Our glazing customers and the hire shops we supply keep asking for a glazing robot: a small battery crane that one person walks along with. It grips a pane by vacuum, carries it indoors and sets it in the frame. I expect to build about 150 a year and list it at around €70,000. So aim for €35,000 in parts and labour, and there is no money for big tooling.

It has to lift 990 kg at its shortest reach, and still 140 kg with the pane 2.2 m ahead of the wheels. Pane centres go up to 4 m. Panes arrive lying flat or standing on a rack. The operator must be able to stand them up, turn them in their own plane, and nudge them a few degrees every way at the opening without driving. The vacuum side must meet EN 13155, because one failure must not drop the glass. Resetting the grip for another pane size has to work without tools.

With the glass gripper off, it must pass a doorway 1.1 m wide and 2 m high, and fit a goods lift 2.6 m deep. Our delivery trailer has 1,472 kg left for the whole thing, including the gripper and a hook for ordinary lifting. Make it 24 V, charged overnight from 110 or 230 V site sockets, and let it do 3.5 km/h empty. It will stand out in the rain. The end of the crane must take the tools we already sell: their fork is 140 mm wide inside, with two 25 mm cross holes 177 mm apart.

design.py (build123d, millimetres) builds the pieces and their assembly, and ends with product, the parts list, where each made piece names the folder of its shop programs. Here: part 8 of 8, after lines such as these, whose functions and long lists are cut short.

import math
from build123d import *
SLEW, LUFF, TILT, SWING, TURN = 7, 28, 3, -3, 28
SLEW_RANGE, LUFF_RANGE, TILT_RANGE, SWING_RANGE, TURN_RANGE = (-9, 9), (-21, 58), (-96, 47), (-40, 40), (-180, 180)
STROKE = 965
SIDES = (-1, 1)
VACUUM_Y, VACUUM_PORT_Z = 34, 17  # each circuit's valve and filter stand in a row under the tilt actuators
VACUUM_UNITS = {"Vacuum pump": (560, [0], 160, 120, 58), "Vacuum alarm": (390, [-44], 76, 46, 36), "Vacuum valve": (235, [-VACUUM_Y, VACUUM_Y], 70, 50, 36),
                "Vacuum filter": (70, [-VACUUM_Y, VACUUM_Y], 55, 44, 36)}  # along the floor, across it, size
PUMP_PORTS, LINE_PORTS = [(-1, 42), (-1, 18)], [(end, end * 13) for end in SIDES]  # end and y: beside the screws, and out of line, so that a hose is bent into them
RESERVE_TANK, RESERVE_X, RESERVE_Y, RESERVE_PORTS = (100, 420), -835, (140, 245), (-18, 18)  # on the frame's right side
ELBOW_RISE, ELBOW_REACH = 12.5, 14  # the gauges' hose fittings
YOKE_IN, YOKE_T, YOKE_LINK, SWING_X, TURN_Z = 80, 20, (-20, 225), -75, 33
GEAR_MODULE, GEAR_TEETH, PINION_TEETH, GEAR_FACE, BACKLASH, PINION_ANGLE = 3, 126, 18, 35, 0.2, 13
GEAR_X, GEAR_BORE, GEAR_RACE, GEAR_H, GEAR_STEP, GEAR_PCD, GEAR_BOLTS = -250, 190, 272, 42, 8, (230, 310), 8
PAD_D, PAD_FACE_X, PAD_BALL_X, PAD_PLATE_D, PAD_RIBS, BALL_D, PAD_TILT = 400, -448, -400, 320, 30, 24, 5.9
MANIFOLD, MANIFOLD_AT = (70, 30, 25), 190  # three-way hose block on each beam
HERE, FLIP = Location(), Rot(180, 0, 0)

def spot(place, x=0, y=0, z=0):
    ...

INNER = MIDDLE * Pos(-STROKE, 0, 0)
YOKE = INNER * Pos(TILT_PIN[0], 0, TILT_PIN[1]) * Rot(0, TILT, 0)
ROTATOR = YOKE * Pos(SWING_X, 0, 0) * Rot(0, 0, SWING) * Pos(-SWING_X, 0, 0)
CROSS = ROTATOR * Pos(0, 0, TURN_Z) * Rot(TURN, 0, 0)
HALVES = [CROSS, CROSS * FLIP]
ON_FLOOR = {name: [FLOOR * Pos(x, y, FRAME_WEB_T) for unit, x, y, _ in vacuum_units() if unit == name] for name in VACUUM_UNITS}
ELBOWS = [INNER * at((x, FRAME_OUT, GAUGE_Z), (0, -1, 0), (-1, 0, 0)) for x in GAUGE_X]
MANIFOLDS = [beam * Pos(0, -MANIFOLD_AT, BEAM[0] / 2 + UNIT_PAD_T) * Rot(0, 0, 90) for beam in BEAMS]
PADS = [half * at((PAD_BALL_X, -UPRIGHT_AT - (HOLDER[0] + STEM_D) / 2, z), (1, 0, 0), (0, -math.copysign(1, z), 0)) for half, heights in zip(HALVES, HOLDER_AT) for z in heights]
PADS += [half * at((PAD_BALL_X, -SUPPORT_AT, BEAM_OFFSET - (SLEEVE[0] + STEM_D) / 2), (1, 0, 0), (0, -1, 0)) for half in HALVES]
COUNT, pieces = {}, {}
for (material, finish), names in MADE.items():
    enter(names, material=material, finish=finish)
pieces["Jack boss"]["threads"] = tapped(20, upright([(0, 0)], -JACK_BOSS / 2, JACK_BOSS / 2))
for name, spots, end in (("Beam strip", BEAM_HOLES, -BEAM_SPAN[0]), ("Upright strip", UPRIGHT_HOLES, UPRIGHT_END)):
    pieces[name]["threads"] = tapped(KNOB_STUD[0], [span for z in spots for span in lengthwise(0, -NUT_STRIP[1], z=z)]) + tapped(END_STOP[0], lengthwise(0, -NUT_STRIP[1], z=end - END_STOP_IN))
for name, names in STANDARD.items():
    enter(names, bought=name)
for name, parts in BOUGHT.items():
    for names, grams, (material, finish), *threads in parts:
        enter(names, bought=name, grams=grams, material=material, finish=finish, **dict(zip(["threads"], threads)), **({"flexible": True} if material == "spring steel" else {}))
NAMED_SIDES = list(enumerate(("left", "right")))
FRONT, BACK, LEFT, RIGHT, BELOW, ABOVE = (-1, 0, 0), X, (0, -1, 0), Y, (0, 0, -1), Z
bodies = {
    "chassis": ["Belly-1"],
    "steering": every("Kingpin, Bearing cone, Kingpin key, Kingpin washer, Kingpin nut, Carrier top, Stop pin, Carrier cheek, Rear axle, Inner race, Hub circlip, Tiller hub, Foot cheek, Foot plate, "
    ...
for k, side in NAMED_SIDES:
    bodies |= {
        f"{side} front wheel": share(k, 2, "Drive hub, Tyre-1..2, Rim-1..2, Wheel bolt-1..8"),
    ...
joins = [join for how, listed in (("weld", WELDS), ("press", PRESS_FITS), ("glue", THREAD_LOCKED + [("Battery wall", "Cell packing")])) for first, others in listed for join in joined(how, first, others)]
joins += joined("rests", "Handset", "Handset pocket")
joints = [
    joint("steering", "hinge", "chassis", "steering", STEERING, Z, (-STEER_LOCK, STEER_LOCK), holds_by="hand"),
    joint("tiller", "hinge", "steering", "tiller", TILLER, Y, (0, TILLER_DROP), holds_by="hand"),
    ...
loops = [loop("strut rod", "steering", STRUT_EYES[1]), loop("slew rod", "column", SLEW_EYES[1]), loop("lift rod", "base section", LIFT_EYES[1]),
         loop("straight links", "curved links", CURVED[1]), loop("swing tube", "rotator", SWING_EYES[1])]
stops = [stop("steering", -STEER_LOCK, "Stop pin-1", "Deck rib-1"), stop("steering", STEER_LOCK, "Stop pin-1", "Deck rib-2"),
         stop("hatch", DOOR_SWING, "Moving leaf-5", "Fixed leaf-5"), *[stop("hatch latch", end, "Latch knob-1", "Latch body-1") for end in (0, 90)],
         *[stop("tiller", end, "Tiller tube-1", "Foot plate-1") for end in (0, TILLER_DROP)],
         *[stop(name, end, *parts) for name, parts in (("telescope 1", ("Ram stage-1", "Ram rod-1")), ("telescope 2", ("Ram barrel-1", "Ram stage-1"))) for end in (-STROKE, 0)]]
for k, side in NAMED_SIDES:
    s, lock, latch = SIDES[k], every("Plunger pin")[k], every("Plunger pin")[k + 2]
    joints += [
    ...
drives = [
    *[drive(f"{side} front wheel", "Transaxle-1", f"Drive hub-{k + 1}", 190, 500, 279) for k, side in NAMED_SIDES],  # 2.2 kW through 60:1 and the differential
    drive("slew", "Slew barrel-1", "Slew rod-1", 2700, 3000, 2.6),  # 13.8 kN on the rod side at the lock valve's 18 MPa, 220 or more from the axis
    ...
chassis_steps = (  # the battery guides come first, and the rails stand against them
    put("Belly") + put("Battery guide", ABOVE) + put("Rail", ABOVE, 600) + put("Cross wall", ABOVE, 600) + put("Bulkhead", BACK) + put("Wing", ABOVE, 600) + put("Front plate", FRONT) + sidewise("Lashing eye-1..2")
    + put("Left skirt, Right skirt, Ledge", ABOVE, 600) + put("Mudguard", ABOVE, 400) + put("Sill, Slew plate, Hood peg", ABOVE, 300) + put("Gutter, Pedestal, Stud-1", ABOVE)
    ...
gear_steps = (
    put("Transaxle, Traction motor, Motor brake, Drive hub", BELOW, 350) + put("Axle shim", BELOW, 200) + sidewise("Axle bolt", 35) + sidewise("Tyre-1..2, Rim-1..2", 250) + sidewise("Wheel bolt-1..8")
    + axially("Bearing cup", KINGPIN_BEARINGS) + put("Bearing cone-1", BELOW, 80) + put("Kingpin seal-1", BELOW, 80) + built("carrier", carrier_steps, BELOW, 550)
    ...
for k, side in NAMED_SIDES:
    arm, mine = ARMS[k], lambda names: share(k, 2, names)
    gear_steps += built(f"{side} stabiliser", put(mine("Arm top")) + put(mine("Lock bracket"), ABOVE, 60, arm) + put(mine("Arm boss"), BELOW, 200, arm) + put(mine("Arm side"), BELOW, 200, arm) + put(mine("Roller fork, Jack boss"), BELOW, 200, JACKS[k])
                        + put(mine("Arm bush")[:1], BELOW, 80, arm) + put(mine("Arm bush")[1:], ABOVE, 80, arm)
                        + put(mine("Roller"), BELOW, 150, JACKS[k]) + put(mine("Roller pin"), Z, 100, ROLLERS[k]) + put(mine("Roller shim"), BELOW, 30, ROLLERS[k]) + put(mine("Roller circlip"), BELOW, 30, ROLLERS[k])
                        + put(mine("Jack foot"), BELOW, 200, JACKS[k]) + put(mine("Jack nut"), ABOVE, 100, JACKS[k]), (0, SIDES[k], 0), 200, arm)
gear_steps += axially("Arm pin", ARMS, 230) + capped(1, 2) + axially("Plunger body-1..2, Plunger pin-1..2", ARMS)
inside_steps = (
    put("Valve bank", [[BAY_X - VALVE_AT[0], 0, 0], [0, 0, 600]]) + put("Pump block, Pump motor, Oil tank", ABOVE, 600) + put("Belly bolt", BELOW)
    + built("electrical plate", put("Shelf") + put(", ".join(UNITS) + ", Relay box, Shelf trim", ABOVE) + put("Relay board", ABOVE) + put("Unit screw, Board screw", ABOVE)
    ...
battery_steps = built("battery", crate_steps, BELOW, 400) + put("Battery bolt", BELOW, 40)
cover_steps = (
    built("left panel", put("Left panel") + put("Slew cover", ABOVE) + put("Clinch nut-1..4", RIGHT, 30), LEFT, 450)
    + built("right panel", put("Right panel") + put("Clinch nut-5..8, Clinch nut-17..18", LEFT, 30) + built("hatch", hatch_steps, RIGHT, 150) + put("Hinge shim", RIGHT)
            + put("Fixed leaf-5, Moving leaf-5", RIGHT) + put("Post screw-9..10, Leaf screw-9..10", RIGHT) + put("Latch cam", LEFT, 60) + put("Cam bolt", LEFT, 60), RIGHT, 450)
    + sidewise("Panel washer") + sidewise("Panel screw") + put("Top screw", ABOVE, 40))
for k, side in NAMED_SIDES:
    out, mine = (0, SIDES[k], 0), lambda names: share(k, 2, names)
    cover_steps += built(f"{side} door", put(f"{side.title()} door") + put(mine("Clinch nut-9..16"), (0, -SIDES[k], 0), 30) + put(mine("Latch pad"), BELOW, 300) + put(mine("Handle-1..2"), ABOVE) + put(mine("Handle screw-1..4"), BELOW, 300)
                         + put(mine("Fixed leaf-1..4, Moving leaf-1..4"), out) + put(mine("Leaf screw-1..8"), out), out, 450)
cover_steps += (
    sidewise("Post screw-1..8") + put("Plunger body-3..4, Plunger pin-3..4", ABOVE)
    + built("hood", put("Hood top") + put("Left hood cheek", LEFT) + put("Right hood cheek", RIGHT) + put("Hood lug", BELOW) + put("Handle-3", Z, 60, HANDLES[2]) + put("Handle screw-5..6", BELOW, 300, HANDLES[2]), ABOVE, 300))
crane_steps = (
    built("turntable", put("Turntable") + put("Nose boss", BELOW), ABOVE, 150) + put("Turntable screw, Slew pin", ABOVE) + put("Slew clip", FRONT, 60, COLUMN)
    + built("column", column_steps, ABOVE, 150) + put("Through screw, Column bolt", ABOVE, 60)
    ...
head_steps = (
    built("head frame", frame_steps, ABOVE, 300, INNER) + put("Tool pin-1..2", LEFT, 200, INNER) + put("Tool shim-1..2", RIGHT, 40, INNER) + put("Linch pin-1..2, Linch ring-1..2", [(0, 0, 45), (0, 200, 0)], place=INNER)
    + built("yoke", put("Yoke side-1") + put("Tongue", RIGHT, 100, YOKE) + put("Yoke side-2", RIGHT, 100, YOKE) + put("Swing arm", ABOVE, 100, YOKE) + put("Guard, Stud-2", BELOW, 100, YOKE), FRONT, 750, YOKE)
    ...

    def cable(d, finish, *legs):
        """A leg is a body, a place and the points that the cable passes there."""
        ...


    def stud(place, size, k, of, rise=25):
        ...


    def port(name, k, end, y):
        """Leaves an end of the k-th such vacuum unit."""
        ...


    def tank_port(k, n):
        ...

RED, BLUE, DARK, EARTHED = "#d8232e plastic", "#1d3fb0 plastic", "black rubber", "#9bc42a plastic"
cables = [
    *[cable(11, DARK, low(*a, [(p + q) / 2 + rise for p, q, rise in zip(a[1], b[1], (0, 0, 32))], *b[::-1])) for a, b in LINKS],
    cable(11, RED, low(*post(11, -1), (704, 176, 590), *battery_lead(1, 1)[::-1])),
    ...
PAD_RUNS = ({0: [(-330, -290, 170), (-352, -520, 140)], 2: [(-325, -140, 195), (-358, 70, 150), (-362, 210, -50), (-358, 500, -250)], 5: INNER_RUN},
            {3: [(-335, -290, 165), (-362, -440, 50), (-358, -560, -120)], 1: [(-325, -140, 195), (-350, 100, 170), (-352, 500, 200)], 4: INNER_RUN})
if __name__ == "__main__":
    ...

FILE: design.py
    for k, (colour, s, half) in enumerate(zip((RED, BLUE), SIDES, HALVES)):  # two vacuum circuits: pump, tank, valve, filter with the gauge, wrist, manifold, three pads
        ports, (front, rear), y, (low_x, high_x) = [stud(MANIFOLDS[k], MANIFOLD, n, 4) for n in range(4)], LINE_PORTS, RESERVE_Y[k], (-1077 - 12 * k, -1113 + 12 * k)
        cables += [cable(10, colour, ("inner section", HERE, *port("Vacuum pump", 0, *PUMP_PORTS[k])), ("inner section", INNER, (low_x + 12, 46 - 14 * k, 224), (low_x, 72, 241), (low_x, y - 34, 246)),
                         ("inner section", HERE, *tank_port(k, 0)[::-1])),
                   cable(10, colour, ("inner section", HERE, *tank_port(k, 1)), ("inner section", INNER, (-1092, y - 22, 278), (high_x, 104 + 30 * k, 260), (high_x, 72, 242), (high_x - 22, 30 + 16 * k, 222),
                                                                                 (-1180, s * VACUUM_Y + rear[1] + 6 - 6 * k, 208)), ("inner section", HERE, *port("Vacuum valve", k, *rear)[::-1])),
                   cable(10, colour, ("inner section", HERE, *port("Vacuum valve", k, *front), *port("Vacuum filter", k, *rear)[::-1]))]
        cables += [cable(10, colour, ("inner section", HERE, *port("Vacuum filter", k, *front)), ("inner section", INNER, (-1498, VACUUM_Y * s - 10, 200), (-1535, 28 * s, 207), (-1640, 22 * s, 205), (-1690, 24 * s, 180)),
                         ("yoke", YOKE, (55, 30 * s, -35), (10, 36 * s, -58), (-45, 42 * s, -35)), ("rotator", ROTATOR, (-115, 44 * s, 20), (-185, 42 * s, TURN_Z), (-222, 16 * s, TURN_Z)),
                         ("cross", half, (GEAR_X, -6, 0), (-330, -6, 0), (-380, 10, 60), (-350, 70 - 90 * k, 270 - 130 * k), (-315, -70 - 30 * k, 330 - 150 * k)), ("cross", HERE, *ports[3][::-1]))]
        cables += [cable(4, colour, ("inner section", ELBOWS[k], (ELBOW_REACH - 4, 0, ELBOW_RISE), (ELBOW_REACH + 4, 0, ELBOW_RISE)),
                         ("inner section", INNER, *[(-1220, 65, 251), (-1262, 65, 249)] * k, (-1300, 63, 246 - 6 * k), (-1380, 50, 228), (-1420, 6 + (VACUUM_Y - 6 + 8 * k) * s, 230)),
                         ("inner section", HERE, *stud(ON_FLOOR["Vacuum filter"][k], VACUUM_UNITS["Vacuum filter"][2:], 0, 1, 6)[::-1]))]
        for outlet, (pad, run) in zip(ports, PAD_RUNS[k].items()):
            cables += [cable(10, colour, ("cross", HERE, *outlet), ("cross", half, *run), (f"pad {pad + 1}", PADS[pad], (0, 80, 45), (0, 70, 8)))]

    product = {
        "name": "Pick-and-carry mini crane with vacuum glazing head",
        "yearly": 150,
        "pieces": pieces, "bodies": bodies, "joins": joins, "joints": joints, "loops": loops, "stops": stops, "drives": drives,
        "couples": [{"follows": "pinion", "drive": "rotation", "ratio": -GEAR_TEETH / PINION_TEETH, "between": ["Pinion-1", "Gear ring-1"]}],
        "rolls": {"along": list(FRONT), "wheels": [[f"{side} {axle} wheel", f"Tyre-{2 * n + k + 1}"] for n, axle in enumerate(("front", "rear")) for k, side in NAMED_SIDES]},
        # The load limiter's chart, in kg. With the pane upright, each load is at most two thirds of what tips the crane, and leaves it standing on a slope of 7 degrees (5 sideways, slewed):
        #   pads ahead of the front axle, up to   0.5   0.8   1.25  1.75  2.25  2.75 m
        #   and up to 2 m high                    990   990   580   350   230   160
        #   up to 3 m high                        990   900   560   350   230   160
        #   higher                                990   740   490   330   230   160
        #   while a ballast switch is open        570   400   250   130    70    50
        # 4 km/h is allowed only unladen, with the boom drawn in and under 20 degrees. Otherwise the crane creeps at 0.15 m/s, with the boom centred, on ramps of 0.3 m/s2, and its brake closes
        #   at standstill. Beyond 2 degrees the level sensor allows only moves that draw the load in. On that slope a dead stop from creep has a third of the energy that would tip the crane.
        # With the pane upright, at the warning level of -80 kPa and a friction of 0.5, a pad holds 4.8 kN, and the worst pad of a lone circuit is asked 4.3 kN by 990 kg.
        #   Each circuit holds twice 720 kg, as EN 13155 asks, so the limiter allows no more on vacuum alone; a heavier pane is secured by slings as well. The six pads together hold 3 times 990 kg.
        "tools": [{"on": "Face plate-1", "at": spot(CROSS, PAD_FACE_X), "payload_kg": 990}],  # at the shortest radius
        "cables": cables,
        "order": chassis_steps + gear_steps + inside_steps + crane_steps + head_steps + battery_steps + cover_steps,
        "show": [
            {"move": {"luff": -LUFF + 4, "telescope 2": -STROKE, "telescope 1": -STROKE / 2, "slew": -SLEW, "tilt": -TILT - 4, "swing": -SWING, "rotation": -TURN, "tiller": 40}, "seconds": 1.6},
            {"move": {"roll": 400}, "seconds": 0.9},
            {"move": {"luff": 14, "telescope 1": 0, "tilt": -TILT - LUFF - 14, "rotation": 90 - TURN, "tiller": 0}, "seconds": 1.8},
            {"move": {"telescope 2": 0, "slew": SLEW_RANGE[0] - SLEW, "swing": 20}, "seconds": 1.7},
        ],
        "spec": {"grams": 1472000, "volts": 24},
    }
